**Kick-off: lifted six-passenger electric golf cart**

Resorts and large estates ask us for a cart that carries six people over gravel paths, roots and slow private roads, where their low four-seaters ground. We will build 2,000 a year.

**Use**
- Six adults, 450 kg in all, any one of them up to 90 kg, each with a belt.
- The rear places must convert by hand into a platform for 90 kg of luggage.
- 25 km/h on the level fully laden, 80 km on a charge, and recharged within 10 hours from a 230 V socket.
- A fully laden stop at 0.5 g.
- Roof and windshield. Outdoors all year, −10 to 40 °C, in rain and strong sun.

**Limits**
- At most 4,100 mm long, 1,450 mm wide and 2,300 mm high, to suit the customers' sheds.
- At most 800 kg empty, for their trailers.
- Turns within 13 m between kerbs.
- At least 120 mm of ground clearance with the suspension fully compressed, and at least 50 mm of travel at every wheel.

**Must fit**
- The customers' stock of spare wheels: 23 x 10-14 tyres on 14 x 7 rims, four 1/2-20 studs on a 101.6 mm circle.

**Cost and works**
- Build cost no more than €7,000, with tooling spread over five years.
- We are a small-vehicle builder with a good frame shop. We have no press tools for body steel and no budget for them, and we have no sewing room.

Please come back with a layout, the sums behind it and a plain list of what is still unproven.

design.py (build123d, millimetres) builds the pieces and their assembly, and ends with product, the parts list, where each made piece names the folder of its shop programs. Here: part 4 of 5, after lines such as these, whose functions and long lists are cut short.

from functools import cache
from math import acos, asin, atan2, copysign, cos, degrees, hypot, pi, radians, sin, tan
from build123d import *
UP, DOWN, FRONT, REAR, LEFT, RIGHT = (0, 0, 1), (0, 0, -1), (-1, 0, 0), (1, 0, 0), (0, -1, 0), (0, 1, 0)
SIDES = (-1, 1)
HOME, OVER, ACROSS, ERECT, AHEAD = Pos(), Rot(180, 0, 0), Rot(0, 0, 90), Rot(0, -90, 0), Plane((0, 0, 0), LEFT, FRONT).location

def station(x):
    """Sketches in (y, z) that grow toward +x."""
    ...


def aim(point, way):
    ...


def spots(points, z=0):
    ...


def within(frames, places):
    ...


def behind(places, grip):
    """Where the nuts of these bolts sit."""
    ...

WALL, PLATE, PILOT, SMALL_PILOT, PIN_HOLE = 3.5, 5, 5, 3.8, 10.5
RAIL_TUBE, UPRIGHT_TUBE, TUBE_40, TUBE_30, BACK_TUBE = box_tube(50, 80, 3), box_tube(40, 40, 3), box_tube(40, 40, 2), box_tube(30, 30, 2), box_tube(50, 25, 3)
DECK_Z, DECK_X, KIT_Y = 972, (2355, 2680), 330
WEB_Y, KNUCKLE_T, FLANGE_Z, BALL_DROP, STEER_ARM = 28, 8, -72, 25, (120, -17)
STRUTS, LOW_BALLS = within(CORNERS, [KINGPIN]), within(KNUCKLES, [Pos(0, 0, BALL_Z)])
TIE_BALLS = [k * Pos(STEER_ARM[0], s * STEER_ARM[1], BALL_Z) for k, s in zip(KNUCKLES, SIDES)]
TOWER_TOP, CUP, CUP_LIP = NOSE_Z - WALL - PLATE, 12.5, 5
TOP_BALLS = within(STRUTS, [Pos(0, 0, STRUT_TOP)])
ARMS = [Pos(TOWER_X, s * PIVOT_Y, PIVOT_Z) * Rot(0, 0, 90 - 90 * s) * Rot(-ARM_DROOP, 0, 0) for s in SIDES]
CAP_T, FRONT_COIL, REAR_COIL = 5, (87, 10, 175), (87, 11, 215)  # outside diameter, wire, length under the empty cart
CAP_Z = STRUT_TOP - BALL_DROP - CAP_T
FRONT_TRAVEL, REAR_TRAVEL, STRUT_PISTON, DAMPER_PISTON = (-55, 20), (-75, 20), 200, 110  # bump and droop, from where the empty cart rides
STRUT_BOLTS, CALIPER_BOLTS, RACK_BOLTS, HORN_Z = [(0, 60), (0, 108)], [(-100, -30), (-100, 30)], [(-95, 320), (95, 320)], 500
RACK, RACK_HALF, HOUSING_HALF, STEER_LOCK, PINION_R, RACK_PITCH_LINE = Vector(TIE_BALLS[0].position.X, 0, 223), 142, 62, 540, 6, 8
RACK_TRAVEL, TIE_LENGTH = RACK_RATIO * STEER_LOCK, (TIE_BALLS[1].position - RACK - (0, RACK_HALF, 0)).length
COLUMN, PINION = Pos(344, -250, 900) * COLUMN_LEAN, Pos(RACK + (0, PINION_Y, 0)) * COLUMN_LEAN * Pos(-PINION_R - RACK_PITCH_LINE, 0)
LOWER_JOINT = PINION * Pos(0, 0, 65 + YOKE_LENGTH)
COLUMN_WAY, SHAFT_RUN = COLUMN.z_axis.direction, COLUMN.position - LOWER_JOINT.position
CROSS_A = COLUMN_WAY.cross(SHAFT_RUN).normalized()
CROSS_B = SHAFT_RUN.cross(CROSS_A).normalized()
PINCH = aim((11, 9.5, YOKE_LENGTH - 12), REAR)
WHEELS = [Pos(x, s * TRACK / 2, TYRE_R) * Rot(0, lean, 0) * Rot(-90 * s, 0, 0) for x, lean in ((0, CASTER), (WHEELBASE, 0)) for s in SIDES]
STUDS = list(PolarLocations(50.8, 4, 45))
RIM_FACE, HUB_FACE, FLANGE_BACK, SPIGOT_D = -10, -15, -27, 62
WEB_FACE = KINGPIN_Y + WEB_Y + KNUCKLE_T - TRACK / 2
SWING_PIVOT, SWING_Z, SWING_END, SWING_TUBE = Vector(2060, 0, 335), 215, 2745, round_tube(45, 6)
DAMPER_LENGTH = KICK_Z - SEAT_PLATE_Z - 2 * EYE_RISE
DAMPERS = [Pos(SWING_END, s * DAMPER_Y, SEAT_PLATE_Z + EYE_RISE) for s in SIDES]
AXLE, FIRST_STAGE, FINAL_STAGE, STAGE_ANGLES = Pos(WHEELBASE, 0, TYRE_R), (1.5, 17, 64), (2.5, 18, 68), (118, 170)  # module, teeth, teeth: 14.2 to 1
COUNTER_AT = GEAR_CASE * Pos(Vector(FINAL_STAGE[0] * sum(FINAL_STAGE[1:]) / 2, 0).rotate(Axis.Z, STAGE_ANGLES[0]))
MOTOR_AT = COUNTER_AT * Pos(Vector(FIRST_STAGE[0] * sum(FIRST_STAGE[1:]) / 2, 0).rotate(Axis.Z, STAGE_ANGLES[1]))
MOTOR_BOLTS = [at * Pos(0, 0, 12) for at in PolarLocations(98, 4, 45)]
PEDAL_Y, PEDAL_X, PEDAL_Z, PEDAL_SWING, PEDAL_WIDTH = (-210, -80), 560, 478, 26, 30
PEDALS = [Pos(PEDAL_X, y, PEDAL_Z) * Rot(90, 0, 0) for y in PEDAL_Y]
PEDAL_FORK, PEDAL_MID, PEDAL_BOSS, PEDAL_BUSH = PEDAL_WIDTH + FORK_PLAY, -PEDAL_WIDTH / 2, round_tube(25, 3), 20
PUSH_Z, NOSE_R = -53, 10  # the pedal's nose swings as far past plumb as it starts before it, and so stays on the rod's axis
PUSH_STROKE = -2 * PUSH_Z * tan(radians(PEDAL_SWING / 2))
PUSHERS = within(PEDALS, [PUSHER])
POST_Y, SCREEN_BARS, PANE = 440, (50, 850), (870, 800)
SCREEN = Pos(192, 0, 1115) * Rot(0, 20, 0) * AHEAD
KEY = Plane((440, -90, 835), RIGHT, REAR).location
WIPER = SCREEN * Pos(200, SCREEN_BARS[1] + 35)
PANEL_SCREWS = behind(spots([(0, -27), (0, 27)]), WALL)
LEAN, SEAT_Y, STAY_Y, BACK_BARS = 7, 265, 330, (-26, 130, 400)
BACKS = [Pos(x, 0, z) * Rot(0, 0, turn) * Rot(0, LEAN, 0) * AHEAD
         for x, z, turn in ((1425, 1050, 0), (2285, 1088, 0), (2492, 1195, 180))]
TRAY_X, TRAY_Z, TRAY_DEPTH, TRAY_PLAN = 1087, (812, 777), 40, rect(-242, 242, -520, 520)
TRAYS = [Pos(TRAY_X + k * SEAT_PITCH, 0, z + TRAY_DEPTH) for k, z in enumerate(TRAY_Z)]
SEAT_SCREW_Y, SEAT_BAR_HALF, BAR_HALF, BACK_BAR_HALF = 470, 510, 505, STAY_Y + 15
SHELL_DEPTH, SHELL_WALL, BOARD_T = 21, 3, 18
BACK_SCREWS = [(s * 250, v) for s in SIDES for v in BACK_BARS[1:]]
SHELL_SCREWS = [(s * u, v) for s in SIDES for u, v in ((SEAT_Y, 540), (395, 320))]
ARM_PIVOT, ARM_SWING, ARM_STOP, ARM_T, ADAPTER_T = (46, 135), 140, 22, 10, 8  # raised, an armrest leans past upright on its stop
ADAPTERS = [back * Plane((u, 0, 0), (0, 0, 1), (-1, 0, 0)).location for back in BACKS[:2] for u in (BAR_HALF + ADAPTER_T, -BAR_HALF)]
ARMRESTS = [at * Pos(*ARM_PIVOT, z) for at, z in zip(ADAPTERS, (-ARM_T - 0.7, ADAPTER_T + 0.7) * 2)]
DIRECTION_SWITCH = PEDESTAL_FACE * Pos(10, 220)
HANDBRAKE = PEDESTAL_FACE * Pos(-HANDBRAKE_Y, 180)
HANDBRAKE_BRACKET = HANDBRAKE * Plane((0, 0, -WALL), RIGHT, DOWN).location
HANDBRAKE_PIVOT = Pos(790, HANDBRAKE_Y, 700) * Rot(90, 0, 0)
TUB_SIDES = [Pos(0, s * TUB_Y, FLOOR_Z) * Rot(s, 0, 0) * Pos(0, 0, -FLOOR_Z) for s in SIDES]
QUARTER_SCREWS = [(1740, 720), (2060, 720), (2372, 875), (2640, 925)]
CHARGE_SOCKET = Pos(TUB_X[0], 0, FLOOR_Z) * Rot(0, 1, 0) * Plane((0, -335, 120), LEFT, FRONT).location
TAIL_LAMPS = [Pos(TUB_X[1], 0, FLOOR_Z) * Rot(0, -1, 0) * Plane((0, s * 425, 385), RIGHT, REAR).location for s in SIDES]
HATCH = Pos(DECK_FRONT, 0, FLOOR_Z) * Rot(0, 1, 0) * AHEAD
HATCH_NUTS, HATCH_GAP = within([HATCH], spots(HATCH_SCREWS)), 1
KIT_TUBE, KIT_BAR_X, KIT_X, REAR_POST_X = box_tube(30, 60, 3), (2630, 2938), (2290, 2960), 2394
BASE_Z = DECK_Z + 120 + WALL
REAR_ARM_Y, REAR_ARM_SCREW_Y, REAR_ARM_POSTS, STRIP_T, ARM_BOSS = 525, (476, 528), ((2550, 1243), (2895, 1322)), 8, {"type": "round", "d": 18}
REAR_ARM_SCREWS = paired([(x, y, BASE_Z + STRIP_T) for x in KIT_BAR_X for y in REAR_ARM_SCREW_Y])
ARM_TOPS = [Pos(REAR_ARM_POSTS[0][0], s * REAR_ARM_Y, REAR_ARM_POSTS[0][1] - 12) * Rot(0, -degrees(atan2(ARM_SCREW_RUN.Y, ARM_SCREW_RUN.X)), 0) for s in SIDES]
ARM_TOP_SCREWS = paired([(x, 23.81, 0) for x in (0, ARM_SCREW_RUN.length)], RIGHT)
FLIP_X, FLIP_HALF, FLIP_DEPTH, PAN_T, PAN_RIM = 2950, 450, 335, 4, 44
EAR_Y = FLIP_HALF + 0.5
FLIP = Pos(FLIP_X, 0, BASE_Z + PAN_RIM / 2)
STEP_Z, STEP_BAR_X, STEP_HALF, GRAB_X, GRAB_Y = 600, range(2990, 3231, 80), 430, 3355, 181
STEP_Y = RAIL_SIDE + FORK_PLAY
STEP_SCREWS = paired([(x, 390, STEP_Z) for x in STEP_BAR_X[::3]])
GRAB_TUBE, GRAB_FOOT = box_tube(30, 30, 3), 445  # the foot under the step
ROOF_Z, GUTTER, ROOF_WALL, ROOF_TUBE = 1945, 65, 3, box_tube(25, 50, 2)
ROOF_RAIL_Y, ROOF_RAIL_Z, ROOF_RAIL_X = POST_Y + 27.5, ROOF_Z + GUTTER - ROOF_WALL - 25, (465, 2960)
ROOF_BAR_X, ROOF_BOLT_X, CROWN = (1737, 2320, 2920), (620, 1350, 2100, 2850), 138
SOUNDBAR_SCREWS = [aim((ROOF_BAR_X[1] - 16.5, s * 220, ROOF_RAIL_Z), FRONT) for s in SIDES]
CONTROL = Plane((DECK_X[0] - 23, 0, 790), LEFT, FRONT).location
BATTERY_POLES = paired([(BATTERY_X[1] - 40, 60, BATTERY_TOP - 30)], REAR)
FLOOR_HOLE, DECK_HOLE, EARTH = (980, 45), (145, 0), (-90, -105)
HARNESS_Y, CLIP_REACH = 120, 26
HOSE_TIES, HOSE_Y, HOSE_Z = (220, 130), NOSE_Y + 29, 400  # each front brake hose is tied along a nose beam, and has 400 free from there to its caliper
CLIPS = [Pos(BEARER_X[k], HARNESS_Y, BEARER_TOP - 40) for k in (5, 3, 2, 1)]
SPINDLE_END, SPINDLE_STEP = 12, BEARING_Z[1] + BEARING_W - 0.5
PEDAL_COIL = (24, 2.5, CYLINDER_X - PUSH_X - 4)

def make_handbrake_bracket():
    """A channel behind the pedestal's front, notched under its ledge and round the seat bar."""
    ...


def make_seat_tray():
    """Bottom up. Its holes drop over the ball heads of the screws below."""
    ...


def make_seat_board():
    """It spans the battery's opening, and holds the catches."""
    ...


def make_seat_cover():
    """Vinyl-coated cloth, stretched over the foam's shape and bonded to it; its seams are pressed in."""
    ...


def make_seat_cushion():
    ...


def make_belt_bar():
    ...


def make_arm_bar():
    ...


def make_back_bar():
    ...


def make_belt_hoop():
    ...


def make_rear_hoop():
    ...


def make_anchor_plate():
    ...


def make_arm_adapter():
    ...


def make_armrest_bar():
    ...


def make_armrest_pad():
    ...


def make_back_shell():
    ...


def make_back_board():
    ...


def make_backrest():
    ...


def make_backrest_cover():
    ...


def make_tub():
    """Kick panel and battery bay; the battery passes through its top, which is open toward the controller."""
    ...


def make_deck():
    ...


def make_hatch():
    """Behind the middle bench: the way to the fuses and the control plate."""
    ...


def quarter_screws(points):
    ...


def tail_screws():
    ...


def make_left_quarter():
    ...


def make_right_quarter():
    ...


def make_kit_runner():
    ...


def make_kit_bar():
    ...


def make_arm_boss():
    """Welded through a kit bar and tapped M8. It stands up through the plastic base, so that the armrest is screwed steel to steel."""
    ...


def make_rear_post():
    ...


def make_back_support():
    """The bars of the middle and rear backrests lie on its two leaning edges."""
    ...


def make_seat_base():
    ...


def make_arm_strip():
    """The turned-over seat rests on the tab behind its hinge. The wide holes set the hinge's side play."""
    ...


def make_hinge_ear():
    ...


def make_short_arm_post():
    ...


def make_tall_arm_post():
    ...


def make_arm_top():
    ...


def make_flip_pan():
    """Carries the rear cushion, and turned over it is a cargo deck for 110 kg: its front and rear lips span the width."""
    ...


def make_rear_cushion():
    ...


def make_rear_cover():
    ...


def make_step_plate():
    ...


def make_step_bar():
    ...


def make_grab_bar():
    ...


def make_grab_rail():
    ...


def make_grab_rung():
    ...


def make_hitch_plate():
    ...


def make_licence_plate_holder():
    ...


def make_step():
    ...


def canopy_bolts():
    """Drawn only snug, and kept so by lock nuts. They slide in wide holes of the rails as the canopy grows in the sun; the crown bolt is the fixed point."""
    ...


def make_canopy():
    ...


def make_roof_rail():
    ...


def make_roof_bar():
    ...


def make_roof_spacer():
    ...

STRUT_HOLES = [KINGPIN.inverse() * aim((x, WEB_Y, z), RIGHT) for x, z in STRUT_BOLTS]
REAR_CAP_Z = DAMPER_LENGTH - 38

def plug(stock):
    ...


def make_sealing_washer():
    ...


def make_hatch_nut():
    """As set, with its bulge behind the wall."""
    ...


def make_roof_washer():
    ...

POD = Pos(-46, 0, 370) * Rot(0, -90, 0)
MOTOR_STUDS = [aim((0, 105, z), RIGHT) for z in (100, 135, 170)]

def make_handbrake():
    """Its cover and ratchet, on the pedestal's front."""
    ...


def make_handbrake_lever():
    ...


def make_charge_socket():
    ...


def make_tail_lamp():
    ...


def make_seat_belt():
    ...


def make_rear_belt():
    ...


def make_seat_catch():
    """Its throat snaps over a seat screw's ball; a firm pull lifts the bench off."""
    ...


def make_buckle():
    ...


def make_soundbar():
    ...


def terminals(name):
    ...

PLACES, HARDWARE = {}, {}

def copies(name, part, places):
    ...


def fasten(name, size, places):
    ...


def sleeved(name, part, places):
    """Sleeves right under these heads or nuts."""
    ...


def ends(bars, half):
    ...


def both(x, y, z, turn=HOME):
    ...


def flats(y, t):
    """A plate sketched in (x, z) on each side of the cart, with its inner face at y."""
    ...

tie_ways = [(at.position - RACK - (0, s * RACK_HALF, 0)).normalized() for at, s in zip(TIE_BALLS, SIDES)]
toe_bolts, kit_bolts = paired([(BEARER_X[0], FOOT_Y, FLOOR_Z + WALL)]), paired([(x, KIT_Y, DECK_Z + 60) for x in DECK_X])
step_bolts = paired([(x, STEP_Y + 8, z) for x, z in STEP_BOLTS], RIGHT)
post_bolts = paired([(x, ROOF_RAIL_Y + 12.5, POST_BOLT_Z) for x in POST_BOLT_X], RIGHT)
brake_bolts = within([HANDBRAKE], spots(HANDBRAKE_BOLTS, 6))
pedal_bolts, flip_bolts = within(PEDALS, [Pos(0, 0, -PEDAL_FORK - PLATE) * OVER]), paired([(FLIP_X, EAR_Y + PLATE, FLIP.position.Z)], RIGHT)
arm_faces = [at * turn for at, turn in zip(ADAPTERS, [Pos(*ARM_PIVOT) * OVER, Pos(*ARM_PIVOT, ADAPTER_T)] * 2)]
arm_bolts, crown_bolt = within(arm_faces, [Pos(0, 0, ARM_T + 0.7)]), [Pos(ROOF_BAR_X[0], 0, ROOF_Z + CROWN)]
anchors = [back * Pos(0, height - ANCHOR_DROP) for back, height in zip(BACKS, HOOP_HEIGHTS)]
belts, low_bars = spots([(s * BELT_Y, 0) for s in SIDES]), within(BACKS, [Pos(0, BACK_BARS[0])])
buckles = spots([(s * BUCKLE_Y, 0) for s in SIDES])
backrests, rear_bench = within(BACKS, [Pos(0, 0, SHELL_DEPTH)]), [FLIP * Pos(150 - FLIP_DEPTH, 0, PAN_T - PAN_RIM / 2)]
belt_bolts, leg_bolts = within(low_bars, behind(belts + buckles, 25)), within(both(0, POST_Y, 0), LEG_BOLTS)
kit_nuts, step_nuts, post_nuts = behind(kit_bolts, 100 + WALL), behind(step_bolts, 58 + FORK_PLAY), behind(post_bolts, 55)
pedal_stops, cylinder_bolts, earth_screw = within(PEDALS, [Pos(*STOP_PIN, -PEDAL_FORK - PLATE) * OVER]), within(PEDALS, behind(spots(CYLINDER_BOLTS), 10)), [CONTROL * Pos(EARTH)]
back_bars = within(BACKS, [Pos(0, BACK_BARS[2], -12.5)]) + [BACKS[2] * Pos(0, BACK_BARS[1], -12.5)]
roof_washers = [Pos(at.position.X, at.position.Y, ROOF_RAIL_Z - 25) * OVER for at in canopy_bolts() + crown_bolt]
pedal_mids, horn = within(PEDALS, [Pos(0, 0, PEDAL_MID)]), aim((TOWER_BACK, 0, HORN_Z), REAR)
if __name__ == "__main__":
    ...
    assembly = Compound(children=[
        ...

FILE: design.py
        *copies("Handbrake bracket", make_handbrake_bracket(), [HANDBRAKE_BRACKET]),  # Handbrake bracket
        *copies("Handbrake", make_handbrake(), [HOME]),  # Handbrake
        *copies("Handbrake lever", make_handbrake_lever(), [HANDBRAKE_PIVOT]),  # Handbrake lever
        *fasten("Handbrake bolt", "ISO4017 M8x25", brake_bolts),  # Handbrake bolt
        *fasten("Handbrake nut", "ISO7040 M8", behind(brake_bolts, 10 + WALL)),  # Handbrake nut
        *copies("Seat tray", make_seat_tray(), within(TRAYS, [OVER])),  # Seat tray
        *copies("Seat board", make_seat_board(), within(TRAYS, [Pos(0, 0, WALL - TRAY_DEPTH)])),  # Seat board
        *copies("Seat catch", make_seat_catch(), PLACES["Seat screw"]),  # Seat catch
        *copies("Seat cushion", make_seat_cushion(), TRAYS),  # Seat cushion
        *copies("Seat cover", make_seat_cover(), TRAYS),  # Seat cover
        *copies("Belt bar", make_belt_bar(), within(low_bars, [Pos(0, 0, -12.5)])),  # Belt bar
        *copies("Arm bar", make_arm_bar(), within(BACKS[:2], [Pos(0, BACK_BARS[1], -12.5)])),  # Arm bar
        *copies("Back bar", make_back_bar(), back_bars),  # Back bar
        *copies("Bar plug", plug(BACK_TUBE), ends(back_bars, BACK_BAR_HALF) + ends(PLACES["Belt bar"][2:], BAR_HALF)),  # Bar plug
        *copies("Belt hoop", make_belt_hoop(), within(BACKS[:2], [Pos(0, 0, -12.5)])),  # Belt hoop
        *copies("Rear hoop", make_rear_hoop(), [BACKS[2] * Pos(0, 0, -12.5)]),  # Rear hoop
        *copies("Anchor plate", make_anchor_plate(), anchors),  # Anchor plate
        *copies("Arm adapter", make_arm_adapter(), ADAPTERS),  # Arm adapter
        *copies("Armrest bar", make_armrest_bar(), ARMRESTS),  # Armrest bar
        *copies("Armrest pad", make_armrest_pad(), ARMRESTS),  # Armrest pad
        *fasten("Armrest washer", "DIN137 M10", within(arm_faces, [Pos(0, 0, 0.1)])),  # Armrest washer
        *fasten("Armrest stop", "ISO4762 M8x10", within(arm_faces, [Pos(-ARM_STOP, 0)])),  # Armrest stop
        *fasten("Armrest bolt", "ISO4017 M10x35", arm_bolts),  # Armrest bolt
        *fasten("Armrest nut", "ISO7040 M10", behind(arm_faces, ADAPTER_T)),  # Armrest nut
        *copies("Back shell", make_back_shell(), BACKS),  # Back shell
        *copies("Back board", make_back_board(), within(BACKS, [Pos(0, 0, SHELL_WALL)])),  # Back board
        *copies("Backrest", make_backrest(), backrests),  # Backrest
        *copies("Backrest cover", make_backrest_cover(), backrests),  # Backrest cover
        *fasten("Shell screw", "TAPPING 6.3x19", within(BACKS, behind(spots(SHELL_SCREWS), 0))),  # Shell screw
        *fasten("Back screw", "TAPPING 6.3x22", within(BACKS, behind(spots(BACK_SCREWS), BACK_TUBE["wall"]))),  # Back screw
        *copies("Seat belt", make_seat_belt(), within(BACKS[:2], belts)),  # Seat belt
        *copies("Rear belt", make_rear_belt(), within(BACKS[2:], belts)),  # Rear belt
        *copies("Buckle", make_buckle(), within(low_bars, buckles)),  # Buckle
        *fasten("Anchor bolt", "ISO4017 M10x16", within(anchors, within(belts, [Pos(0, 0, 14)]))),  # Anchor bolt
        *fasten("Belt bolt", "ISO4017 M10x35", belt_bolts),  # Belt bolt

        *copies("Tub", make_tub(), [HOME]),  # Tub
        *copies("Deck", make_deck(), [HOME]),  # Deck
        *copies("Hatch nut", make_hatch_nut(), HATCH_NUTS),  # Hatch nut
        *copies("Hatch", make_hatch(), [HATCH * Pos(0, 0, HATCH_GAP)]),  # Hatch
        *fasten("Hatch screw", "ISO4762 M6x16", within(HATCH_NUTS, [Pos(0, 0, HATCH_GAP + 2)])),  # Hatch screw
        *copies("Left quarter", make_left_quarter(), [TUB_SIDES[0] * Plane.XZ.location]),  # Left quarter
        *copies("Right quarter", make_right_quarter(), [TUB_SIDES[1] * Plane.XZ.location]),  # Right quarter
        *copies("Tail lamp", make_tail_lamp(), TAIL_LAMPS),  # Tail lamp
        *fasten("Tub screw", "TAPPING 4.8x19", quarter_screws(QUARTER_SCREWS) + tail_screws()),  # Tub screw
        *copies("Charge socket", make_charge_socket(), [CHARGE_SOCKET]),  # Charge socket
        *fasten("Panel screw", "TAPPING 4.8x19", within([KEY, DIRECTION_SWITCH, CHARGE_SOCKET], PANEL_SCREWS)),  # Panel screw
        *copies("Kit runner", make_kit_runner(), both(sum(KIT_X) / 2, KIT_Y, DECK_Z + 30)),  # Kit runner
        *copies("Runner plug", plug(KIT_TUBE), ends(PLACES["Kit runner"], (KIT_X[1] - KIT_X[0]) / 2)),  # Runner plug
        *copies("Kit bar", make_kit_bar(), [Pos(x, 0, DECK_Z + 90) * ACROSS for x in KIT_BAR_X]),  # Kit bar
        *sleeved("Arm boss", make_arm_boss(), within(REAR_ARM_SCREWS, [Pos(0, 0, -STRIP_T)])),  # Arm boss
        *copies("Rear post", make_rear_post(), [Pos(REAR_POST_X, 0) * Rot(0, 0, 90 - 90 * s) for s in SIDES]),  # Rear post
        *copies("Back support", make_back_support(), flats(KIT_Y - 15 - PLATE, PLATE)),  # Back support
        *fasten("Kit bolt", "ISO4017 M8x120", kit_bolts),  # Kit bolt
        *fasten("Kit nut", "ISO7040 M8", kit_nuts),  # Kit nut
        *copies("Seat base", make_seat_base(), [HOME]),  # Seat base
        *copies("Arm strip", make_arm_strip(), [Pos(0, 0, BASE_Z + STRIP_T) * OVER, Pos(0, 0, BASE_Z)]),  # Arm strip
        *copies("Hinge ear", make_hinge_ear(), within([FLIP], flats(EAR_Y, PLATE))),  # Hinge ear
        *copies("Short arm post", make_short_arm_post(), both(REAR_ARM_POSTS[0][0], REAR_ARM_Y, (REAR_ARM_POSTS[0][1] + BASE_Z + STRIP_T) / 2, ERECT)),  # Short arm post
        *copies("Tall arm post", make_tall_arm_post(), both(REAR_ARM_POSTS[1][0], REAR_ARM_Y, (REAR_ARM_POSTS[1][1] + BASE_Z + STRIP_T) / 2, ERECT)),  # Tall arm post
        *copies("Arm top", make_arm_top(), ARM_TOPS),  # Arm top
        *fasten("Arm top screw", "TAPPING 6.3x16", within(ARM_TOPS, ARM_TOP_SCREWS)),  # Arm top screw
        *fasten("Arm strip screw", "ISO4017 M8x25", REAR_ARM_SCREWS),  # Arm strip screw
        *copies("Flip pan", make_flip_pan(), [FLIP]),  # Flip pan
        *copies("Rear cushion", make_rear_cushion(), rear_bench),  # Rear cushion
        *copies("Rear cover", make_rear_cover(), rear_bench),  # Rear cover
        *fasten("Flip bolt", "ISO4017 M10x25", flip_bolts),  # Flip bolt
        *fasten("Flip nut", "ISO7040 M10", behind(flip_bolts, PLATE + PAN_T + 0.7)),  # Flip nut
        *copies("Step plate", make_step_plate(), flats(STEP_Y, 8)),  # Step plate
        *copies("Step bar", make_step_bar(), [Pos(x, 0, STEP_Z - WALL - 15) * ACROSS for x in STEP_BAR_X]),  # Step bar
        *copies("Step plug", plug(TUBE_30), ends(PLACES["Step bar"], STEP_HALF)),  # Step plug
        *copies("Grab bar", make_grab_bar(), [Pos(GRAB_X - 30, 0, GRAB_FOOT + KIT_TUBE["h"] / 2) * ACROSS]),  # Grab bar
        *copies("Grab rail", make_grab_rail(), [Pos(GRAB_X, 0)]),  # Grab rail
        *copies("Grab rung", make_grab_rung(), [Pos(GRAB_X, 0, 1020) * ACROSS]),  # Grab rung
        *copies("Hitch plate", make_hitch_plate(), [station(GRAB_X).location * Pos(0, 645)]),  # Hitch plate
        *copies("Licence plate holder", make_licence_plate_holder(), [station(GRAB_X).location * Pos(0, 955)]),  # Licence plate holder
        *fasten("Step bolt", "ISO4017 M10x70", step_bolts),  # Step bolt
        *fasten("Step nut", "ISO7040 M10", step_nuts),  # Step nut
        *copies("Step", make_step(), [HOME]),  # Step
        *fasten("Step screw", "TAPPING 6.3x16", STEP_SCREWS),  # Step screw

        *copies("Roof rail", make_roof_rail(), both(sum(ROOF_RAIL_X) / 2, ROOF_RAIL_Y, ROOF_RAIL_Z)),  # Roof rail
        *copies("Roof plug", plug(ROOF_TUBE), ends(PLACES["Roof rail"], (ROOF_RAIL_X[1] - ROOF_RAIL_X[0]) / 2)),  # Roof plug
        *copies("Roof bar", make_roof_bar(), [Pos(x, 0, ROOF_RAIL_Z) * ACROSS for x in ROOF_BAR_X]),  # Roof bar
        *copies("Roof spacer", make_roof_spacer(), [Pos(ROOF_BAR_X[0], 0, ROOF_RAIL_Z + 25 + (CROWN - GUTTER) / 2) * ERECT]),  # Roof spacer
        *copies("Canopy", make_canopy(), [Pos(0, 0, ROOF_Z)]),  # Canopy
        *fasten("Post bolt", "ISO4017 M8x65", post_bolts),  # Post bolt
        *fasten("Post nut", "ISO7040 M8", post_nuts),  # Post nut
        *copies("Sealing washer", make_sealing_washer(), canopy_bolts() + crown_bolt),  # Sealing washer
        *fasten("Canopy bolt", "ISO4017 M8x70", within(canopy_bolts(), [Pos(0, 0, 2)])),  # Canopy bolt
        *fasten("Crown bolt", "ISO4017 M8x140", within(crown_bolt, [Pos(0, 0, 2)])),  # Crown bolt
        *copies("Roof washer", make_roof_washer(), roof_washers),  # Roof washer
        *fasten("Canopy nut", "ISO7040 M8", within(roof_washers, [Pos(0, 0, 2)])),  # Canopy nut
        *copies("Soundbar", make_soundbar(), [HOME]),  # Soundbar
        *fasten("Soundbar screw", "TAPPING 6.3x16", SOUNDBAR_SCREWS),  # Soundbar screw
    ])

    def made(material, finish, names):
        return {name: {"folder": name.lower().replace(" ", "_"), "material": material, "finish": finish} for name in names.split(", ")}

    def bought(what, finish, names, material="steel", **more):
        return {name: {"bought": what, "finish": finish, "material": material, **more} for name in names.split(", ")}

    def thread(male, d, pitch, z0, z1, at=HOME):
        return {"male": male, "d": d, "pitch": pitch, "from": (at * Pos(0, 0, z0)).position, "to": (at * Pos(0, 0, z1)).position}

    def every(names, *which):
        """The copies of these pieces, or those with the given numbers."""
        return [f"{name}-{k}" for name in names.split(", ") for k in which or range(1, len(PLACES[name]) + 1)]

    def share(names, k, of=2):
        """The copies that belong to one side, wheel or row."""
        return [copy for name in names.split(", ") for copy in every(name)[k * len(PLACES[name]) // of:(k + 1) * len(PLACES[name]) // of]]

    def place(copy):
        name, _, k = copy.rpartition("-")
        return PLACES[name][int(k) - 1]

    def listed(what):
        return every(what) if isinstance(what, str) else what

    def put(what, way=UP, travel=300):
        return [{"put": listed(what), "from": way, "travel": travel}]

    def inward(what, travel=300):
        return [step for copy in listed(what) for step in put([copy], (0, copysign(1, place(copy).position.Y), 0), travel)]

    def drive(what, travel=None, *then):
        """Screws, nuts and the like, each along its own axis; then: the moves that bring them there."""
        steps = {}
        for copy in listed(what):
            size = HARDWARE.get(copy.rpartition("-")[0], {"bought": ""})["bought"]
            way = tuple(round(k, 5) + 0 for k in place(copy).z_axis.direction)
            steps.setdefault((way, travel or (25 if "x" not in size or "10511" in size else float(size.split("x")[1]) + 2)), []).append(copy)
        return [{"put": names, "path": [Vector(way) * far, *then]} if then else put(names, way, far)[0] for (way, far), names in steps.items()]

    def group(name, *steps, **way):
        return [{"group": name, "steps": sum(steps, [])}, {"put": ["@" + name], **(way or {"from": UP, "travel": 600})}]

    def join(how, a, b, pairs=None):
        """Joins copies of a to copies of b: one to one, each to a single one, or as pairs of numbers say."""
        if pairs:
            return [[f"{a}-{i}", f"{b}-{j}", how] for i, j in pairs]
        many = max(len(PLACES[a]), len(PLACES[b]))
        return [[every(a)[k * len(PLACES[a]) // many], every(b)[k * len(PLACES[b]) // many], how] for k in range(many)]

    def crossed(a, b):
        return [(i, j) for i in a for j in b]

    def joint(name, kind, on, at, axis, travel=None, **more):
        return {"name": name, "type": kind, "on": on, "moves": name, "at": at.position, "axis": axis, **({"range": travel} if travel else {}), **more}

    def along(at):
        return at.z_axis.direction

    def cable(d, colour, *points, to="frame"):
        """Its lead moves with the body that it goes to, and hangs in a free bow from the last tie on the frame."""
        run = [Vector(p) for p in points]
        ways = [(b - a).normalized() for a, b in zip(run[:1] + run, run[1:] + run[-1:])]
        if to != "frame":
            ways[-3:-1] = (run[-3] - run[-4]).normalized(), ways[-1]
        return {"d": d, "finish": colour + " rubber", "through": [[body, p, way] for body, p, way in zip(["frame"] * (len(run) - 2) + [to] * 2, run, ways)]}

    def lead(at, depth=0, out=30):
        """A cable's last two points, into a face or stud."""
        return (at * Pos(0, 0, out - depth)).position, (at * Pos(0, 0, -depth)).position

    def lug(name, label):
        """A cable's first two points, from a terminal out and down."""
        u, v, depth = terminals(name)[label].position
        return [(CONTROL * Pos(point)).position for point in ((u, v, depth + 10), (u, v - 30, 88))]

    def link(d, colour, start, end):
        return cable(d, colour, *lug(*start), *lug(*end)[::-1])

    HANDS, TWO, FOUR = ("left", "right"), (1, 2), (1, 2, 3, 4)
    STEEL, PAINT, TRIM, BODY, SEATS = "mild steel S235", "#3c4044 paint", "#45494e plastic", "#f2f2ee plastic", "#c9c4ba plastic"
    pieces = {
        **made(STEEL, PAINT, "Front member, Nose beam, Nose gusset, Bearer, Bulkhead, Tower web, Gusset, Cowl plate, Nose plate, Pedal plate, Pedal ear, Pedal boss, Pivot bracket, Damper bracket, "
               "Battery bar, Deck bar, Control plate, Lower arm, Arm sleeve, Pivot sleeve, Knuckle rib, Axle seat, Pedal arm, Pedal tread, "
               "Guard top, Guard upright, Guard bow, Guard tie, Screen leg, Screen bar, Screen header, Dash bar, Front leg, Middle leg, Seat bar, Handbrake bracket, "
               "Anchor plate, Arm adapter, Armrest bar, Kit bar, Arm boss, Rear post, Back support, Hinge ear, "
               "Short arm post, Tall arm post, Step bar, Grab rung, Hitch plate, Licence plate holder, "
               "Rail sleeve, Bearer sleeve, Post sleeve, Runner sleeve, Belt sleeve"),
        **made(STEEL, "zinc steel", "Spring cap, Push rod, Stop sleeve"),
        **made("structural steel S355", PAINT, "Rail, Left knuckle, Right knuckle, Swingarm, Swingarm keel, Damper member, Front upright, Rear upright, Seat foot, Seat cheek, Left post, Right post, "
               "Belt bar, Arm bar, Back bar, Belt hoop, Rear hoop, Kit runner, Arm strip, Step plate, Grab bar, Grab rail"),
        **made("alloy steel 42CrMo4", "steel", "Spindle"),
        **made("steel C45", "zinc steel", "Hub"),
        **made("cast iron", "cast iron", "Brake disc"),
        **made("spring steel", PAINT, "Front spring, Rear spring, Pedal spring"),
        **made("aluminium 5052-H32", "aluminium", "Floor, Front sill, Rear sill, Flip pan, Hatch"),
        **made("aluminium 6063-T6", PAINT, "Roof rail, Roof bar, Roof spacer, Roof sleeve"),
        **made("rubber EPDM", "#3a3c3f plastic", "Front mat, Rear mat, Pedal pad"),
        **made("ASA", BODY, "Cowl, Canopy"),
        **made("PP", BODY, "Left quarter, Right quarter, Pedestal"),
        **made("ASA", TRIM, "Grille, Seat tray, Back shell"),
        **made("PP", "#8a8f95 plastic", "Underbody, Lower grille, Dash, Tub, Deck, Seat base, Arm top, Step"),
        **made("plywood", "plywood", "Back board, Seat board"),
        **made("foam", SEATS, "Seat cushion, Backrest, Rear cushion, Armrest pad"),
        **made("fabric", SEATS, "Seat cover, Backrest cover, Rear cover"),
        **HARDWARE,  # screws in tapped holes that have no lock nut are set with thread-locking compound, which is no piece here
        **bought("14x7 alloy wheel with 23x10-14 all-terrain tyre", "aluminium", "Rim", "aluminium", grams=5500),
        **bought("14x7 alloy wheel with 23x10-14 all-terrain tyre", "black rubber", "Tyre", "rubber", grams=8000),
        **bought("snap-in wheel centre cap 62", "chrome", "Hub cap", "ABS"),
        **bought("knurled wheel stud 1/2-20", "zinc steel", "Wheel stud", threads=[thread(True, 12.7, 1.27, 12, 53)]),
        **bought("wheel nut 1/2-20", "chrome", "Wheel nut", threads=[thread(False, 12.7, 1.27, 0, 20)]),
        **bought("tapered roller bearing 32005, 25x47x15", "steel", "Bearing cone, Bearing cup"),
        **bought("NBR shaft seal 30x47x8", "black rubber", "Hub seal", "rubber"),
        **bought("washer ISO 7092, 21x34x3", "zinc steel", "Spindle washer"),
        **bought("thin castle nut DIN 937, M20x1.5", "zinc steel", "Spindle nut", threads=[thread(False, 20, 1.5, 0, 13)]),
        **bought("split pin ISO 1234, 4x36", "zinc steel", "Split pin", set=True),
        **bought("blind rivet nut M6, flat head", "zinc steel", "Hatch nut", set=True, threads=[thread(False, 6, 1, HATCH_GAP, -12)]),
        **bought("rubber suspension bush 12x44x102 with steel core", "black rubber", "Bush", "rubber"),
        **bought("rubber suspension bush 12x44x102 with steel core", "zinc steel", "Bush core"),
        **bought("greased polyurethane bush 12x38x102, 95 Shore A, with steel core", "black rubber", "Arm bush", "TPU"),
        **bought("greased polyurethane bush 12x38x102, 95 Shore A, with steel core", "zinc steel", "Arm bush core"),
        **bought("polyurethane foam bump stop 18x45x45", "#d9c27a plastic", "Bump stop", "foam", grams=30),
        **bought("hub grease cap 47", "zinc steel", "Grease cap"),
        **bought("oiled bronze pedal bush 10x20x30 with steel core", "bronze", "Pedal bush", "bronze"),
        **bought("oiled bronze pedal bush 10x20x30 with steel core", "steel", "Pedal core"),
        **bought("ball joint M12", "zinc steel", "Ball cup", threads=[thread(True, 12, 1.75, -CUP, -CUP - 24)]),
        **bought("ball joint M12", "zinc steel", "Ball stud", threads=[thread(True, 12, 1.75, BALL_DROP, BALL_DROP + 24)]),
        **bought("strut damper, 75 stroke", PAINT, "Strut", grams=1800, threads=[thread(False, 12, 1.75, 0, -22, at) for at in STRUT_HOLES]),
        **bought("strut damper, 75 stroke", "chrome", "Strut rod", threads=[thread(False, 12, 1.75, CAP_Z - 6, CAP_Z - 26)]),
        **bought("coil-over damper, 95 stroke", PAINT, "Damper", grams=1200),
        **bought("coil-over damper, 95 stroke", "chrome", "Damper rod", threads=[thread(False, 12, 1.75, REAR_CAP_Z - 6, REAR_CAP_Z - 26)]),
        **bought("damper end eye M12", "zinc steel", "Damper eye", threads=[thread(True, 12, 1.75, 33, 58)]),
        **bought("hydraulic brake caliper with pads and parking lever", PAINT, "Caliper", "aluminium", threads=[thread(False, 10, 1.5, WEB_FACE, WEB_FACE + 22, at) for at in spots(CALIPER_BOLTS)]),
        **bought("brake master cylinder 19 mm with reservoir and stop-lamp switch", "aluminium", "Master cylinder", "aluminium"),
        **bought("plunger throttle sensor 0-5 V", TRIM, "Throttle sensor", "PA6"),
        **bought("ratchet handbrake with cover", TRIM, "Handbrake, Handbrake lever", grams=600),
        **bought("12 V power steering rack with tie rods, 113 stroke", PAINT, "Rack housing", "aluminium"),
        **bought("12 V power steering rack with tie rods, 113 stroke", "steel", "Rack, Pinion, Tie rod"),
        **bought("12 V power steering rack with tie rods, 113 stroke", "steel", "Tie stud", threads=[thread(True, 12, 1.75, BALL_DROP, BALL_DROP + 24)]),
        **bought("steering column with switch for lamps, wiper and horn", TRIM, "Column", "PA6", grams=2500),
        **bought("telescopic steering shaft with two universal joints", "steel", "Cross, Lower shaft"),
        **bought("telescopic steering shaft with two universal joints", "steel", "Yoke", threads=[thread(False, 8, 1.25, -12, -22, PINCH)]),
        **bought("disc horn 12 V 48 W", PAINT, "Horn", grams=250, threads=[thread(True, 8, 1.25, 0, -20)]),
        **bought("steering column with switch for lamps, wiper and horn", "steel", "Column shaft", threads=[thread(True, 12, 1.75, 519, 537)]),
        **bought("steering wheel 350", TRIM, "Steering wheel", "PA6", grams=1200),
        **bought("instrument display 12 V", TRIM, "Instrument pod", "ABS", grams=500),
        **bought("transaxle 14.2:1 with differential", "aluminium", "Transaxle", "aluminium", grams=14000, threads=[thread(False, 8, 1.25, -12, -27, MOTOR_AT * at) for at in MOTOR_BOLTS]),
        **bought("transaxle 14.2:1 with differential", "steel", "Axle shaft", threads=[thread(True, 12.7, 1.27, HUB_FACE, 26, at) for at in within([AXLE.inverse()], within(WHEELS[2:], STUDS))]),
        **bought("transaxle 14.2:1 with differential", "steel", "Countershaft"),
        **bought("AC traction motor 72 V 5 kW with encoder", "aluminium", "Motor, Rotor", grams=12000),
        **bought("lithium battery 72 V 165 Ah in a steel case, with protection, thermistor and isolating switch", TRIM, "Battery", grams=95000),
        **bought("motor controller 72 V 350 A with heat sink", "aluminium", "Controller", "aluminium", grams=3500),
        **bought("main contactor 72 V 400 A", TRIM, "Contactor", grams=600),
        **bought("covered fuse block: 400 A main, 30 A, 15 A and 5 A branches", TRIM, "Fuse", "PA6", grams=400),
        **bought("on-board charger 230 V to 72 V 20 A with cable glands and drive interlock", "aluminium", "Charger", "aluminium", grams=3000),
        **bought("DC converter 72 V to 12 V 60 A with fused outputs", "aluminium", "Converter", "aluminium", grams=1500),
        **bought("reversing buzzer 72 V 2 W", TRIM, "Buzzer", "ABS"),
        **bought("230 V charging inlet with earth pin, flap and cord grip", TRIM, "Charge socket", "PA6"),
        **bought("key switch", TRIM, "Key switch, Key", "PA6"),
        **bought("forward and reverse switch", TRIM, "Direction switch, Direction knob", "PA6"),
        **bought("left LED headlamp 12 V 20 W", "#d8e6f0 plastic", "Left headlamp", "PC", grams=600),
        **bought("right LED headlamp 12 V 20 W", "#d8e6f0 plastic", "Right headlamp", "PC", grams=600),
        **bought("LED tail lamp 12 V 3 W", "#c0281e plastic", "Tail lamp", "PC", grams=200),
        **bought("laminated windshield 870x800x5", "clear", "Pane", "glass"),
        **bought("polyurethane glazing bead", "black rubber", "Pane seal", "rubber"),
        **bought("wiper gear motor 12 V 40 W", TRIM, "Wiper motor", grams=1400),
        **bought("wiper gear motor 12 V 40 W", "steel", "Wiper shaft", threads=[thread(True, 8, 1.25, 39, 52)]),
        **bought("wiper arm with 490 blade", PAINT, "Wiper arm", grams=300),
        **bought("ribbed tube plug 32", TRIM, "Guard plug", "HDPE"),
        **bought("ribbed tube plug 30x30", TRIM, "Seat bar plug, Step plug", "HDPE"),
        **bought("ribbed tube plug 30x60", TRIM, "Runner plug", "HDPE"),
        **bought("ribbed tube plug 25x50", TRIM, "Roof plug, Bar plug", "HDPE"),
        **bought("ribbed tube plug 50x80", TRIM, "Rail plug", "HDPE"),
        **bought("nylon P-clip 26", TRIM, "Harness clip", "PA6"),
        **bought("EPDM grommet 28x40", "black rubber", "Grommet", "rubber"),
        **bought("bonded sealing washer 8.4x16x2", "zinc steel", "Sealing washer"),
        **bought("large washer ISO 7094, 6.6x22x2", "zinc steel", "Panel washer"),
        **bought("large washer ISO 7093, 8.4x24x2", "zinc steel", "Roof washer"),
        **bought("steel spacer 9x20x3.5", "zinc steel", "Panel spacer"),
        **bought("left side mirror", TRIM, "Left mirror", "ABS", grams=450),
        **bought("right side mirror", TRIM, "Right mirror", "ABS", grams=450),
        **bought("centre mirror", TRIM, "Centre mirror", "ABS", grams=250),
        **bought("three-point seat belt with retractor", TRIM, "Seat belt", "PA6", threads=[thread(False, 10, 1.5, 0, 20, Pos(0, BACK_BARS[0]))]),
        **bought("short three-point seat belt with retractor", TRIM, "Rear belt", "PA6", threads=[thread(False, 10, 1.5, 0, 20, Pos(0, BACK_BARS[0]))]),
        **bought("seat belt buckle", TRIM, "Buckle", grams=200, threads=[thread(False, 10, 1.5, 0, 13)]),
        **bought("ball stud 10 with 6.3 tapping thread", "zinc steel", "Seat screw", threads=[thread(True, 6.3, -1.8, 0, -16)]),
        **bought("EPDM snap socket for a ball stud 10", "black rubber", "Seat catch", "rubber"),
        **bought("soundbar 12 V", TRIM, "Soundbar", "ABS", grams=2800),
    }
    pieces["Arm boss"]["threads"] = [thread(False, 8, 1.25, 0, -24, aim(((KIT_TUBE["h"] + WALL) / 2, 0, 0), REAR))]
    pieces["Spindle"]["threads"] = [thread(True, 20, 1.5, SPINDLE_END, SPINDLE_STEP)]

    bodies = {"frame": [], "rack": every("Rack"), "steering": every("Column shaft, Steering wheel, Steering nut") + every("Yoke, Pinch bolt", 1), "cross": ["Cross-1"],
              "lower shaft": every("Lower shaft"), "lower cross": ["Cross-2"], "pinion": every("Pinion") + every("Yoke, Pinch bolt", 2),
              "swingarm": every("Swingarm, Swingarm keel, Axle seat, Transaxle, Axle bolt, Axle nut, Motor, Motor screw, Pivot sleeve, Bush") + every("Caliper", 3, 4) + share("Caliper bolt", 1) + every("Damper bracket, Eye bolt, Eye nut", 1, 2),
              "motor": every("Rotor"), "countershaft": every("Countershaft"), "rear wheels": every("Axle shaft") + share("Brake disc, Rim, Tyre, Wheel nut, Hub cap", 1),
              "key": every("Key"), "direction": every("Direction knob"), "wiper": every("Wiper shaft, Wiper arm, Wiper nut"), "handbrake": every("Handbrake lever"), "flip seat": every("Flip pan, Rear cushion, Rear cover")}
    joints = [
        joint("steering", "hinge", "frame", COLUMN, COLUMN_WAY, (-STEER_LOCK, STEER_LOCK)),
        joint("cross", "hinge", "steering", COLUMN, CROSS_A),
        joint("lower shaft", "hinge", "cross", COLUMN, CROSS_B),
        joint("pinion", "hinge", "frame", PINION, COLUMN_WAY),
        joint("lower cross", "hinge", "pinion", LOWER_JOINT, CROSS_A),
        joint("rack", "slide", "frame", Pos(RACK), RIGHT, (-RACK_TRAVEL, RACK_TRAVEL)),
        joint("swingarm", "hinge", "frame", Pos(SWING_PIVOT), RIGHT),
        joint("motor", "hinge", "swingarm", AXLE * MOTOR_AT, LEFT),
        joint("countershaft", "hinge", "swingarm", AXLE * COUNTER_AT, LEFT),
        joint("rear wheels", "hinge", "swingarm", AXLE, LEFT),
        joint("key", "hinge", "frame", KEY, FRONT, (0, 60), holds_by=every("Key, Key switch")),
        joint("direction", "hinge", "frame", DIRECTION_SWITCH, along(DIRECTION_SWITCH), (-45, 45), holds_by=every("Direction knob, Direction switch")),
        joint("wiper", "hinge", "frame", WIPER, along(WIPER), (0, 90), holds_by=every("Wiper shaft, Wiper motor")),
        joint("handbrake", "hinge", "frame", HANDBRAKE_PIVOT, RIGHT, (0, 35), holds_by=every("Handbrake lever, Handbrake")),
        joint("flip seat", "hinge", "frame", FLIP, RIGHT, (0, 180), holds_by="hand")]
    loops = [{"between": ["lower cross", "lower shaft"], "at": LOWER_JOINT.position + CROSS_B * s * 17.5, "axis": CROSS_B} for s in SIDES]
    springs, stops, followers = [], [], []
    for k, (hand, pedal) in enumerate(zip(HANDS, ("brake", "accelerator"))):
        n, damper = k + 1, DAMPERS[k]
        bodies |= {
            f"{hand} arm": every("Lower arm, Arm sleeve, Arm bush, Ball cup, Cup nut", n),
            f"{hand} knuckle": [f"{hand.title()} knuckle-1", *every("Spindle, Spindle washer, Spindle nut, Split pin, Strut, Front spring, Ball stud, Tie stud, Caliper", n), *every("Stud nut", n, n + 2), *share("Knuckle rib, Strut bolt, Bearing cone", k), *share("Caliper bolt", k, 4)],
            f"{hand} strut": every("Strut rod, Spring cap, Bump stop", n) + every("Ball stud", n + 2),
            f"{hand} tie rod": every("Tie rod", n),
            f"{hand} front wheel": share("Hub, Hub seal, Grease cap, Wheel stud, Bearing cup", k) + share("Brake disc, Rim, Tyre, Wheel nut, Hub cap", k, 4),
            f"{hand} damper": every("Damper, Rear spring", n),
            f"{hand} damper rod": every("Damper rod, Damper eye", n) + every("Spring cap, Bump stop", n + 2),
            pedal: every("Pedal arm, Pedal boss, Pedal bush, Pedal tread, Pedal pad", n),
            f"{pedal} rod": every("Push rod, Pedal spring", n)}
        joints += [
            joint(f"{hand} arm", "hinge", "frame", ARMS[k], REAR),
            joint(f"{hand} knuckle", "ball", f"{hand} arm", LOW_BALLS[k], along(STRUTS[k])),
            joint(f"{hand} strut", "slide", f"{hand} knuckle", TOP_BALLS[k], along(STRUTS[k]), FRONT_TRAVEL),
            joint(f"{hand} tie rod", "ball", "rack", place(f"Tie rod-{n}"), tie_ways[k]),
            joint(f"{hand} front wheel", "hinge", f"{hand} knuckle", WHEELS[k], LEFT),
            joint(f"{hand} damper", "hinge", "swingarm", damper, RIGHT),
            joint(f"{hand} damper rod", "slide", f"{hand} damper", damper, UP, REAR_TRAVEL),
            joint(pedal, "hinge", "frame", PEDALS[k], LEFT, (0, PEDAL_SWING)),
            joint(f"{pedal} rod", "slide", "frame", PUSHERS[k], REAR, (0, PUSH_STROKE))]
        loops += [{"between": [f"{hand} strut", "frame"], "type": "ball", "at": TOP_BALLS[k].position},
                  {"between": [f"{hand} tie rod", f"{hand} knuckle"], "type": "ball", "at": TIE_BALLS[k].position},
                  {"between": [f"{hand} damper rod", "frame"], "at": damper.position + (0, 0, DAMPER_LENGTH), "axis": RIGHT}]
        springs += [{"copy": f"{name}-{n}", "from": [a, place(f"{name}-{n}").position], "to": [b, (place(f"{name}-{n}") * Pos(0, 0, length)).position]} for name, a, b, length in (
            ("Front spring", f"{hand} knuckle", f"{hand} strut", FRONT_COIL[2]), ("Rear spring", f"{hand} damper", f"{hand} damper rod", REAR_COIL[2]), ("Pedal spring", f"{pedal} rod", "frame", PEDAL_COIL[2]))]
        followers.append({"joint": f"{pedal} rod", "between": every("Push rod, Pedal arm", n), "toward": -1})
        stops += [{"joint": name, "at": at, "between": every(pair, n)} for name, ends, pair in (
            (pedal, (0, PEDAL_SWING), "Pedal arm, Stop sleeve"), (f"{hand} strut", FRONT_TRAVEL, "Strut rod, Strut"), (f"{hand} damper rod", REAR_TRAVEL, "Damper rod, Damper")) for at in ends]

    for n, at in enumerate(ARMRESTS, 1):
        bodies[f"armrest {n}"] = every("Armrest bar, Armrest pad", n)
        joints.append(joint(f"armrest {n}", "hinge", "frame", at, along(at), (0, ARM_SWING), holds_by=every("Armrest washer, Armrest bar", n)))  # the washer only steadies it; its weight lays it on a stop
        stops += [{"joint": f"armrest {n}", "at": end, "between": every("Armrest bar, Armrest stop", n)} for end in (0, ARM_SWING)]
    stops += [{"joint": "rack", "at": s * RACK_TRAVEL, "between": every("Rack, Rack housing")} for s in SIDES]
    stops += [{"joint": "flip seat", "at": end, "between": ["Flip pan-1", rest]} for end, rest in ((0, "Seat base-1"), (180, "Arm strip-1"))]

    joins = [
        *join("weld", "Front member", "Rail"), *join("weld", "Nose beam", "Front member"), *join("weld", "Bearer", "Rail", crossed(range(1, 7), TWO)),
        *join("weld", "Nose gusset", "Front member"), *[j for tube in ("Nose beam", "Rail") for j in join("weld", "Nose gusset", tube, zip(FOUR, TWO * 2))],
        *join("weld", "Bulkhead", "Nose beam", crossed(TWO, TWO)), *join("weld", "Gusset", "Front member"), *join("weld", "Cowl plate", "Gusset"), *join("weld", "Cowl plate", "Bulkhead"),
        *join("weld", "Nose plate", "Nose beam", crossed([1], TWO)), *join("weld", "Pedal plate", "Bearer", crossed(TWO, TWO)), *join("weld", "Pivot bracket", "Rail"),
        *join("weld", "Damper member", "Rail"), *join("weld", "Damper bracket", "Damper member", crossed((3, 4), [1])), *join("weld", "Front upright", "Rail"), *join("weld", "Rear upright", "Rail"),
        *join("weld", "Deck bar", "Front upright", crossed([1], TWO)), *join("weld", "Deck bar", "Rear upright", crossed([2], TWO)), *join("weld", "Control plate", "Front upright"),
        *join("weld", "Arm sleeve", "Lower arm"), *join("press", "Arm bush", "Arm sleeve"), *join("weld", "Pivot sleeve", "Swingarm"), *join("press", "Bush", "Pivot sleeve"),
        *join("weld", "Spindle", "Left knuckle", [(1, 1)]), *join("weld", "Spindle", "Right knuckle", [(2, 1)]), *join("press", "Wheel stud", "Hub"), *join("press", "Bearing cup", "Hub"),
        *join("weld", "Knuckle rib", "Left knuckle", crossed(TWO, [1])), *join("weld", "Knuckle rib", "Right knuckle", crossed((3, 4), [1])),
        *join("press", "Hub cap", "Rim"),
        *join("press", "Bump stop", "Strut rod", zip(TWO, TWO)), *join("press", "Bump stop", "Damper rod", zip((3, 4), TWO)), *join("press", "Grease cap", "Hub"),
        *join("press", "Hub seal", "Hub"), *join("stake", "Hatch nut", "Deck"), *join("clamp", "Yoke", "Column shaft", [(1, 1)]), *join("clamp", "Yoke", "Pinion", [(2, 1)]),
        *join("weld", "Tower web", "Nose beam"), *join("weld", "Tower web", "Bulkhead", crossed(TWO, TWO)), *join("weld", "Pedal ear", "Bearer", crossed(TWO, [1])),
        *join("weld", "Pedal boss", "Pedal arm"), *join("press", "Pedal bush", "Pedal boss"), *join("weld", "Swingarm keel", "Swingarm"), *join("weld", "Axle seat", "Swingarm"), *join("weld", "Damper bracket", "Swingarm", crossed(TWO, [1])),
        *join("weld", "Pedal tread", "Pedal arm"), *join("glue", "Pedal pad", "Pedal tread"), *join("glue", "Front mat", "Floor"), *join("glue", "Rear mat", "Floor"),
        *join("press", "Guard plug", "Guard top"), *join("weld", "Guard upright", "Guard top"), *join("weld", "Guard bow", "Guard top"), *join("weld", "Guard tie", "Guard upright"), *join("weld", "Guard upright", "Nose plate", crossed(TWO, [2])),
        *join("weld", "Screen bar", "Screen leg"), *join("weld", "Screen header", "Screen leg"), *join("weld", "Dash bar", "Screen leg"),
        *[j for frame in ("Screen leg", "Screen bar", "Screen header") for j in join("glue", "Pane seal", frame)], *join("glue", "Pane", "Pane seal"),
        *join("weld", "Front leg", "Seat foot", zip(FOUR, FOUR)), *join("weld", "Middle leg", "Seat foot", zip(FOUR, range(5, 9))),
        *join("weld", "Front leg", "Seat bar", zip(FOUR, (1, 1, 2, 2))), *join("weld", "Middle leg", "Seat bar", zip(FOUR, (3, 3, 4, 4))),
        *[j for post in ("Left post", "Right post") for name, which in (("Seat bar", TWO), ("Belt bar", [1]), ("Arm bar", [1]), ("Back bar", [1])) for j in join("weld", post, name, crossed([1], which))],
        *join("weld", "Seat cheek", "Left post", [(1, 1)]), *join("weld", "Seat cheek", "Right post", [(2, 1)]), *join("weld", "Seat cheek", "Seat foot", zip(TWO * 2, FOUR)),
        *[j for name in ("Belt bar", "Arm bar", "Back bar") for j in join("weld", "Seat cheek", name, crossed(TWO, [1]))],
        *join("weld", "Arm adapter", "Arm bar"), *join("weld", "Arm adapter", "Belt bar", zip(FOUR, (1, 1, 2, 2))),
        *join("weld", "Belt hoop", "Back bar", zip(TWO, TWO)), *join("weld", "Rear hoop", "Back bar", [(1, 3)]),
        *join("weld", "Anchor plate", "Belt hoop", zip(TWO, TWO)), *join("weld", "Anchor plate", "Rear hoop", [(3, 1)]),
        *join("overmould", "Armrest pad", "Armrest bar"), *join("glue", "Backrest", "Back board"), *join("glue", "Seat cushion", "Seat tray"),
        *join("glue", "Seat cover", "Seat cushion"), *join("glue", "Backrest cover", "Backrest"), *join("glue", "Rear cover", "Rear cushion"),
        *join("glue", "Seat board", "Seat tray"), *join("press", "Seat catch", "Seat board"), *join("snap", "Seat catch", "Seat screw"),
        *join("rests", "Seat tray", "Pedestal", [(1, 1)]), *join("rests", "Seat tray", "Tub", [(2, 1)]),
        *join("weld", "Kit bar", "Kit runner", crossed(TWO, TWO)), *join("weld", "Arm boss", "Kit bar", enumerate((1, 1, 2, 2) * 2, 1)), *join("weld", "Rear post", "Kit runner"), *join("weld", "Back support", "Kit runner"), *join("weld", "Back support", "Rear post"),
        *[j for name, which in (("Belt bar", (2, 3)), ("Arm bar", [2]), ("Back bar", (2, 3, 4))) for j in join("weld", name, "Back support", crossed(which, TWO))],
        *join("weld", "Hinge ear", "Arm strip"), *join("weld", "Short arm post", "Arm strip"), *join("weld", "Tall arm post", "Arm strip"), *join("glue", "Rear cushion", "Flip pan"),
        *join("weld", "Step bar", "Step plate", crossed(FOUR, TWO)), *join("weld", "Grab bar", "Step plate"), *join("weld", "Grab rail", "Grab bar"),
        *join("weld", "Grab rung", "Grab rail"), *join("weld", "Hitch plate", "Grab rail"), *join("weld", "Licence plate holder", "Grab rail"),
        *join("weld", "Roof bar", "Roof rail", crossed((1, 2, 3), TWO)), *join("weld", "Roof spacer", "Roof bar", [(1, 1)]),
        *join("weld", "Rail sleeve", "Rail"), *join("weld", "Runner sleeve", "Kit runner"), *join("weld", "Belt sleeve", "Belt bar"), *join("weld", "Roof sleeve", "Roof rail"),
        *join("weld", "Bearer sleeve", "Bearer", enumerate((2, 3, 5, 6) * 2 + (1, 1), 5)), *join("weld", "Bearer sleeve", "Battery bar", zip(FOUR, (1, 1, 2, 2))),
        *join("weld", "Battery bar", "Bearer", crossed(TWO, (5, 6))), *join("weld", "Bearer sleeve", "Deck bar", enumerate(TWO * 2, 15)),
        *join("weld", "Post sleeve", "Screen leg", crossed((1, 2, 7), [1]) + crossed((3, 4, 10), [2])), *join("weld", "Post sleeve", "Dash bar", crossed((5, 6), [1])),
        *join("weld", "Post sleeve", "Left post", [(8, 1)]), *join("weld", "Post sleeve", "Right post", [(11, 1)]),
        *join("weld", "Post sleeve", "Rear post", [(9, 1), (12, 2)]), *join("weld", "Handbrake bracket", "Seat bar", [(1, 1)]),
        *join("press", "Seat bar plug", "Seat bar"), *join("press", "Step plug", "Step bar"), *join("press", "Runner plug", "Kit runner"), *join("press", "Roof plug", "Roof rail"),
        *join("press", "Rail plug", "Rail"), *join("press", "Bar plug", "Back bar", zip(range(1, 9), sorted(FOUR * 2))), *join("press", "Bar plug", "Belt bar", crossed((9, 10), [3]))]

    minus, plus = (lead(at) for at in BATTERY_POLES)
    SIGNALS, TWELVE = ("controller", "signals"), ("converter", "12 V")
    spine = [(2244, HARNESS_Y, 620), (2200, HARNESS_Y, 460), *((at * Pos(x, 0, -17)).position for at in CLIPS for x in (20, -20))]
    nose = [*spine, (520, HARNESS_Y, 362), (330, 100, 365)]
    riser = [*nose, *((*DECK_HOLE, z) for z in (700, 760, 810, 840))]
    stalk = [(260, -150, 900), (340, -190, 900), (410, -205, 900), *lead(COLUMN * aim((20, 0, 130), REAR))]
    grommet = [(*FLOOR_HOLE, z) for z in (450, 490, 520, 560)]
    cylinders = [lead(at * aim((195, PUSH_Z, PEDAL_MID), REAR)) for at in PEDALS]
    tails = [[(2350, s * 180, 635), (2480, s * 200, 720), (2600, s * 400, 860), *lead(at * OVER)] for at, s in zip(TAIL_LAMPS, SIDES)]
    calipers = [lead(at * Pos(-110, 0, -84) * OVER * Pos(-16, 0), out=40) for at in WHEELS]
    cables = [
        # Traction: battery, fuse, contactor, controller, motor, and back
        cable(12, "red", *lug("fuse", "in"), (2250, 74, 780), (2220, 70, 710), *plus), link(12, "red", ("contactor", "in"), ("fuse", "main")), link(12, "red", ("contactor", "out"), ("controller", "+")),
        *[cable(12, "orange", *lug("controller", phase), (2235, -170, 720), (2245, -160, 665), *lead(AXLE * MOTOR_AT * at), to="swingarm") for phase, at in zip("UVW", MOTOR_STUDS)],
        cable(12, "black", *lug("controller", "-"), *minus),
        # Charger and converter, each on its own fuse; mains and earth
        *[run for name in ("charger", "converter") for run in (link(5, "red", ("fuse", name), (name, "+")), cable(5, "black", *lug(name, "-"), (2230, 0, 660), *minus))],
        cable(9, "black", *lug("charger", "mains"), (2244, 60, 720), (2190, -100, 690), (2160, -470, 625), (2080, -508, 625), (1810, -508, 625), (1738, -470, 625), *lead(CHARGE_SOCKET * OVER, -22, 15)),
        cable(4, "green", *lug("charger", "mains"), *lead(earth_screw[0], -6, 60)),
        # The key is fed ahead of the contactor. It wakes the controller, which closes the contactor and starts the converter
        *[cable(d, colour, *lug(*start), *riser, *lead(KEY * OVER, -22)) for d, colour, start in ((4, "red", ("fuse", "key")), (4, "blue", SIGNALS))],
        link(6, "black", SIGNALS, ("contactor", "coil")), link(4, "blue", SIGNALS, ("converter", "enable")),
        # The charger's interlock bars the drive while the mains is plugged in. The controller sounds the buzzer in reverse, and feeds the display
        link(6, "black", SIGNALS, ("charger", "interlock")), link(6, "black", SIGNALS, ("buzzer", "plug")),
        cable(6, "black", *lug(*SIGNALS), *spine[:-2], (1080, 80, 435), *grommet, *lead(DIRECTION_SWITCH * OVER, -22)),
        cable(6, "black", *lug(*SIGNALS), *spine, *cylinders[1]),
        cable(6, "black", *lug(*SIGNALS), (2250, -185, 600), *lead(AXLE * MOTOR_AT * Pos(0, 0, 230)), to="swingarm"),
        # 12 V: lamps, wiper and horn through the column's switch, stop lamps through the master cylinder's
        cable(8, "black", *lug(*TWELVE), *riser, *stalk), cable(6, "black", *lug(*TWELVE), *spine, (830, -60, 400), *cylinders[0]),
        *[cable(6, "black", *stalk[::-1], (120, s * 250, 880), *lead(aim((-22, s * 340, 860), REAR))) for s in SIDES],
        *[cable(6, "black", *start, *tail) for tail in tails for start in ((riser + stalk)[::-1], [*cylinders[0][::-1], (830, -60, 400), *spine[::-1]])],
        cable(6, "black", *stalk[::-1], (230, -260, 930), (235, -360, 960), (225, -385, 1006), (215, -412, 1022),
              *((SCREEN * Pos(POST_Y - 26, v, -24)).position for v in (0, 80, 350, 620, 700)), *lead(WIPER * aim((190, -110, -50), (0, -1, 0)))),
        *[cable(6, "black", *lug(*start), *riser, (300, -215, 1020), (385, -215, 1025), (420, -215, 1055), (440, -235, 1120), *lead(COLUMN * POD * aim((-10, u, 15), FRONT))) for start, u in ((TWELVE, -6), (SIGNALS, 6))],
        cable(6, "black", *stalk[::-1], *riser[:-5:-1], *lead(horn * Pos(0, 0, 38))),
        cable(8, "black", *lug(*TWELVE), *nose, (230, 150, 290), *lead(aim(RACK + (62, 110, 5), RIGHT))),
        cable(6, "black", *lug(*TWELVE), (2270, 0, 630), (2350, 0, 635), (2420, 0, 720), *((REAR_POST_X, 0, z) for z in (900, 950, 1000, 1100)),
              *((REAR_POST_X - 22, KIT_Y + 4, z) for z in (1250, 1750)), *lead(aim((ROOF_BAR_X[1] + 12, 250, 1830), DOWN))),
        *[cable(6, "black", *cylinders[0][::-1], (800, s * 100, 365), (330, s * HOSE_Y, 365), *((x, s * HOSE_Y, HOSE_Z) for x in HOSE_TIES), *end, to=f"{hand} knuckle") for s, hand, end in zip(SIDES, HANDS, calipers)],
        *[cable(6, "black", *cylinders[0][::-1], (2100, s * 200, 410), (2270, s * 215, 335), *end, to="swingarm") for s, end in zip(SIDES, calipers[2:])],
        # Handbrake cables to the rear ones
        *[cable(7, "black", *lead(HANDBRAKE * OVER)[::-1], *grommet[::-1], (1100, s * 60, 405), (2100, s * 180, 410), (2270, s * 215, 320), *end, to="swingarm") for s, end in zip(SIDES, calipers[2:])]]

    def back_frame(row, bars):
        """Bars, sleeves, hoop and anchor plate of one backrest."""
        ahead = along(BACKS[row])
        return put(bars, ahead) + put(share("Belt sleeve", row, 3), ahead, 40) + put(every("Belt hoop", row + 1) if row < 2 else "Rear hoop", BACKS[row].y_axis.direction) + put(every("Anchor plate", row + 1), ahead)

    def bolt(bolts, nuts, *which):
        return drive(every(bolts, *which)) + drive(every(nuts, *which))

    def lower_arm(n):
        return group(f"lower arm {n}", put(every("Lower arm", n)), put(every("Arm sleeve", n), ARMS[n - 1].y_axis.direction * -1), put(every("Arm bush, Arm bush core", n), REAR),
                     put(every("Ball cup, Ball stud", n), along(ARMS[n - 1])), drive(every("Cup nut", n)), **{"from": DOWN, "travel": 200}) + bolt("Pivot bolt", "Pivot nut", n)
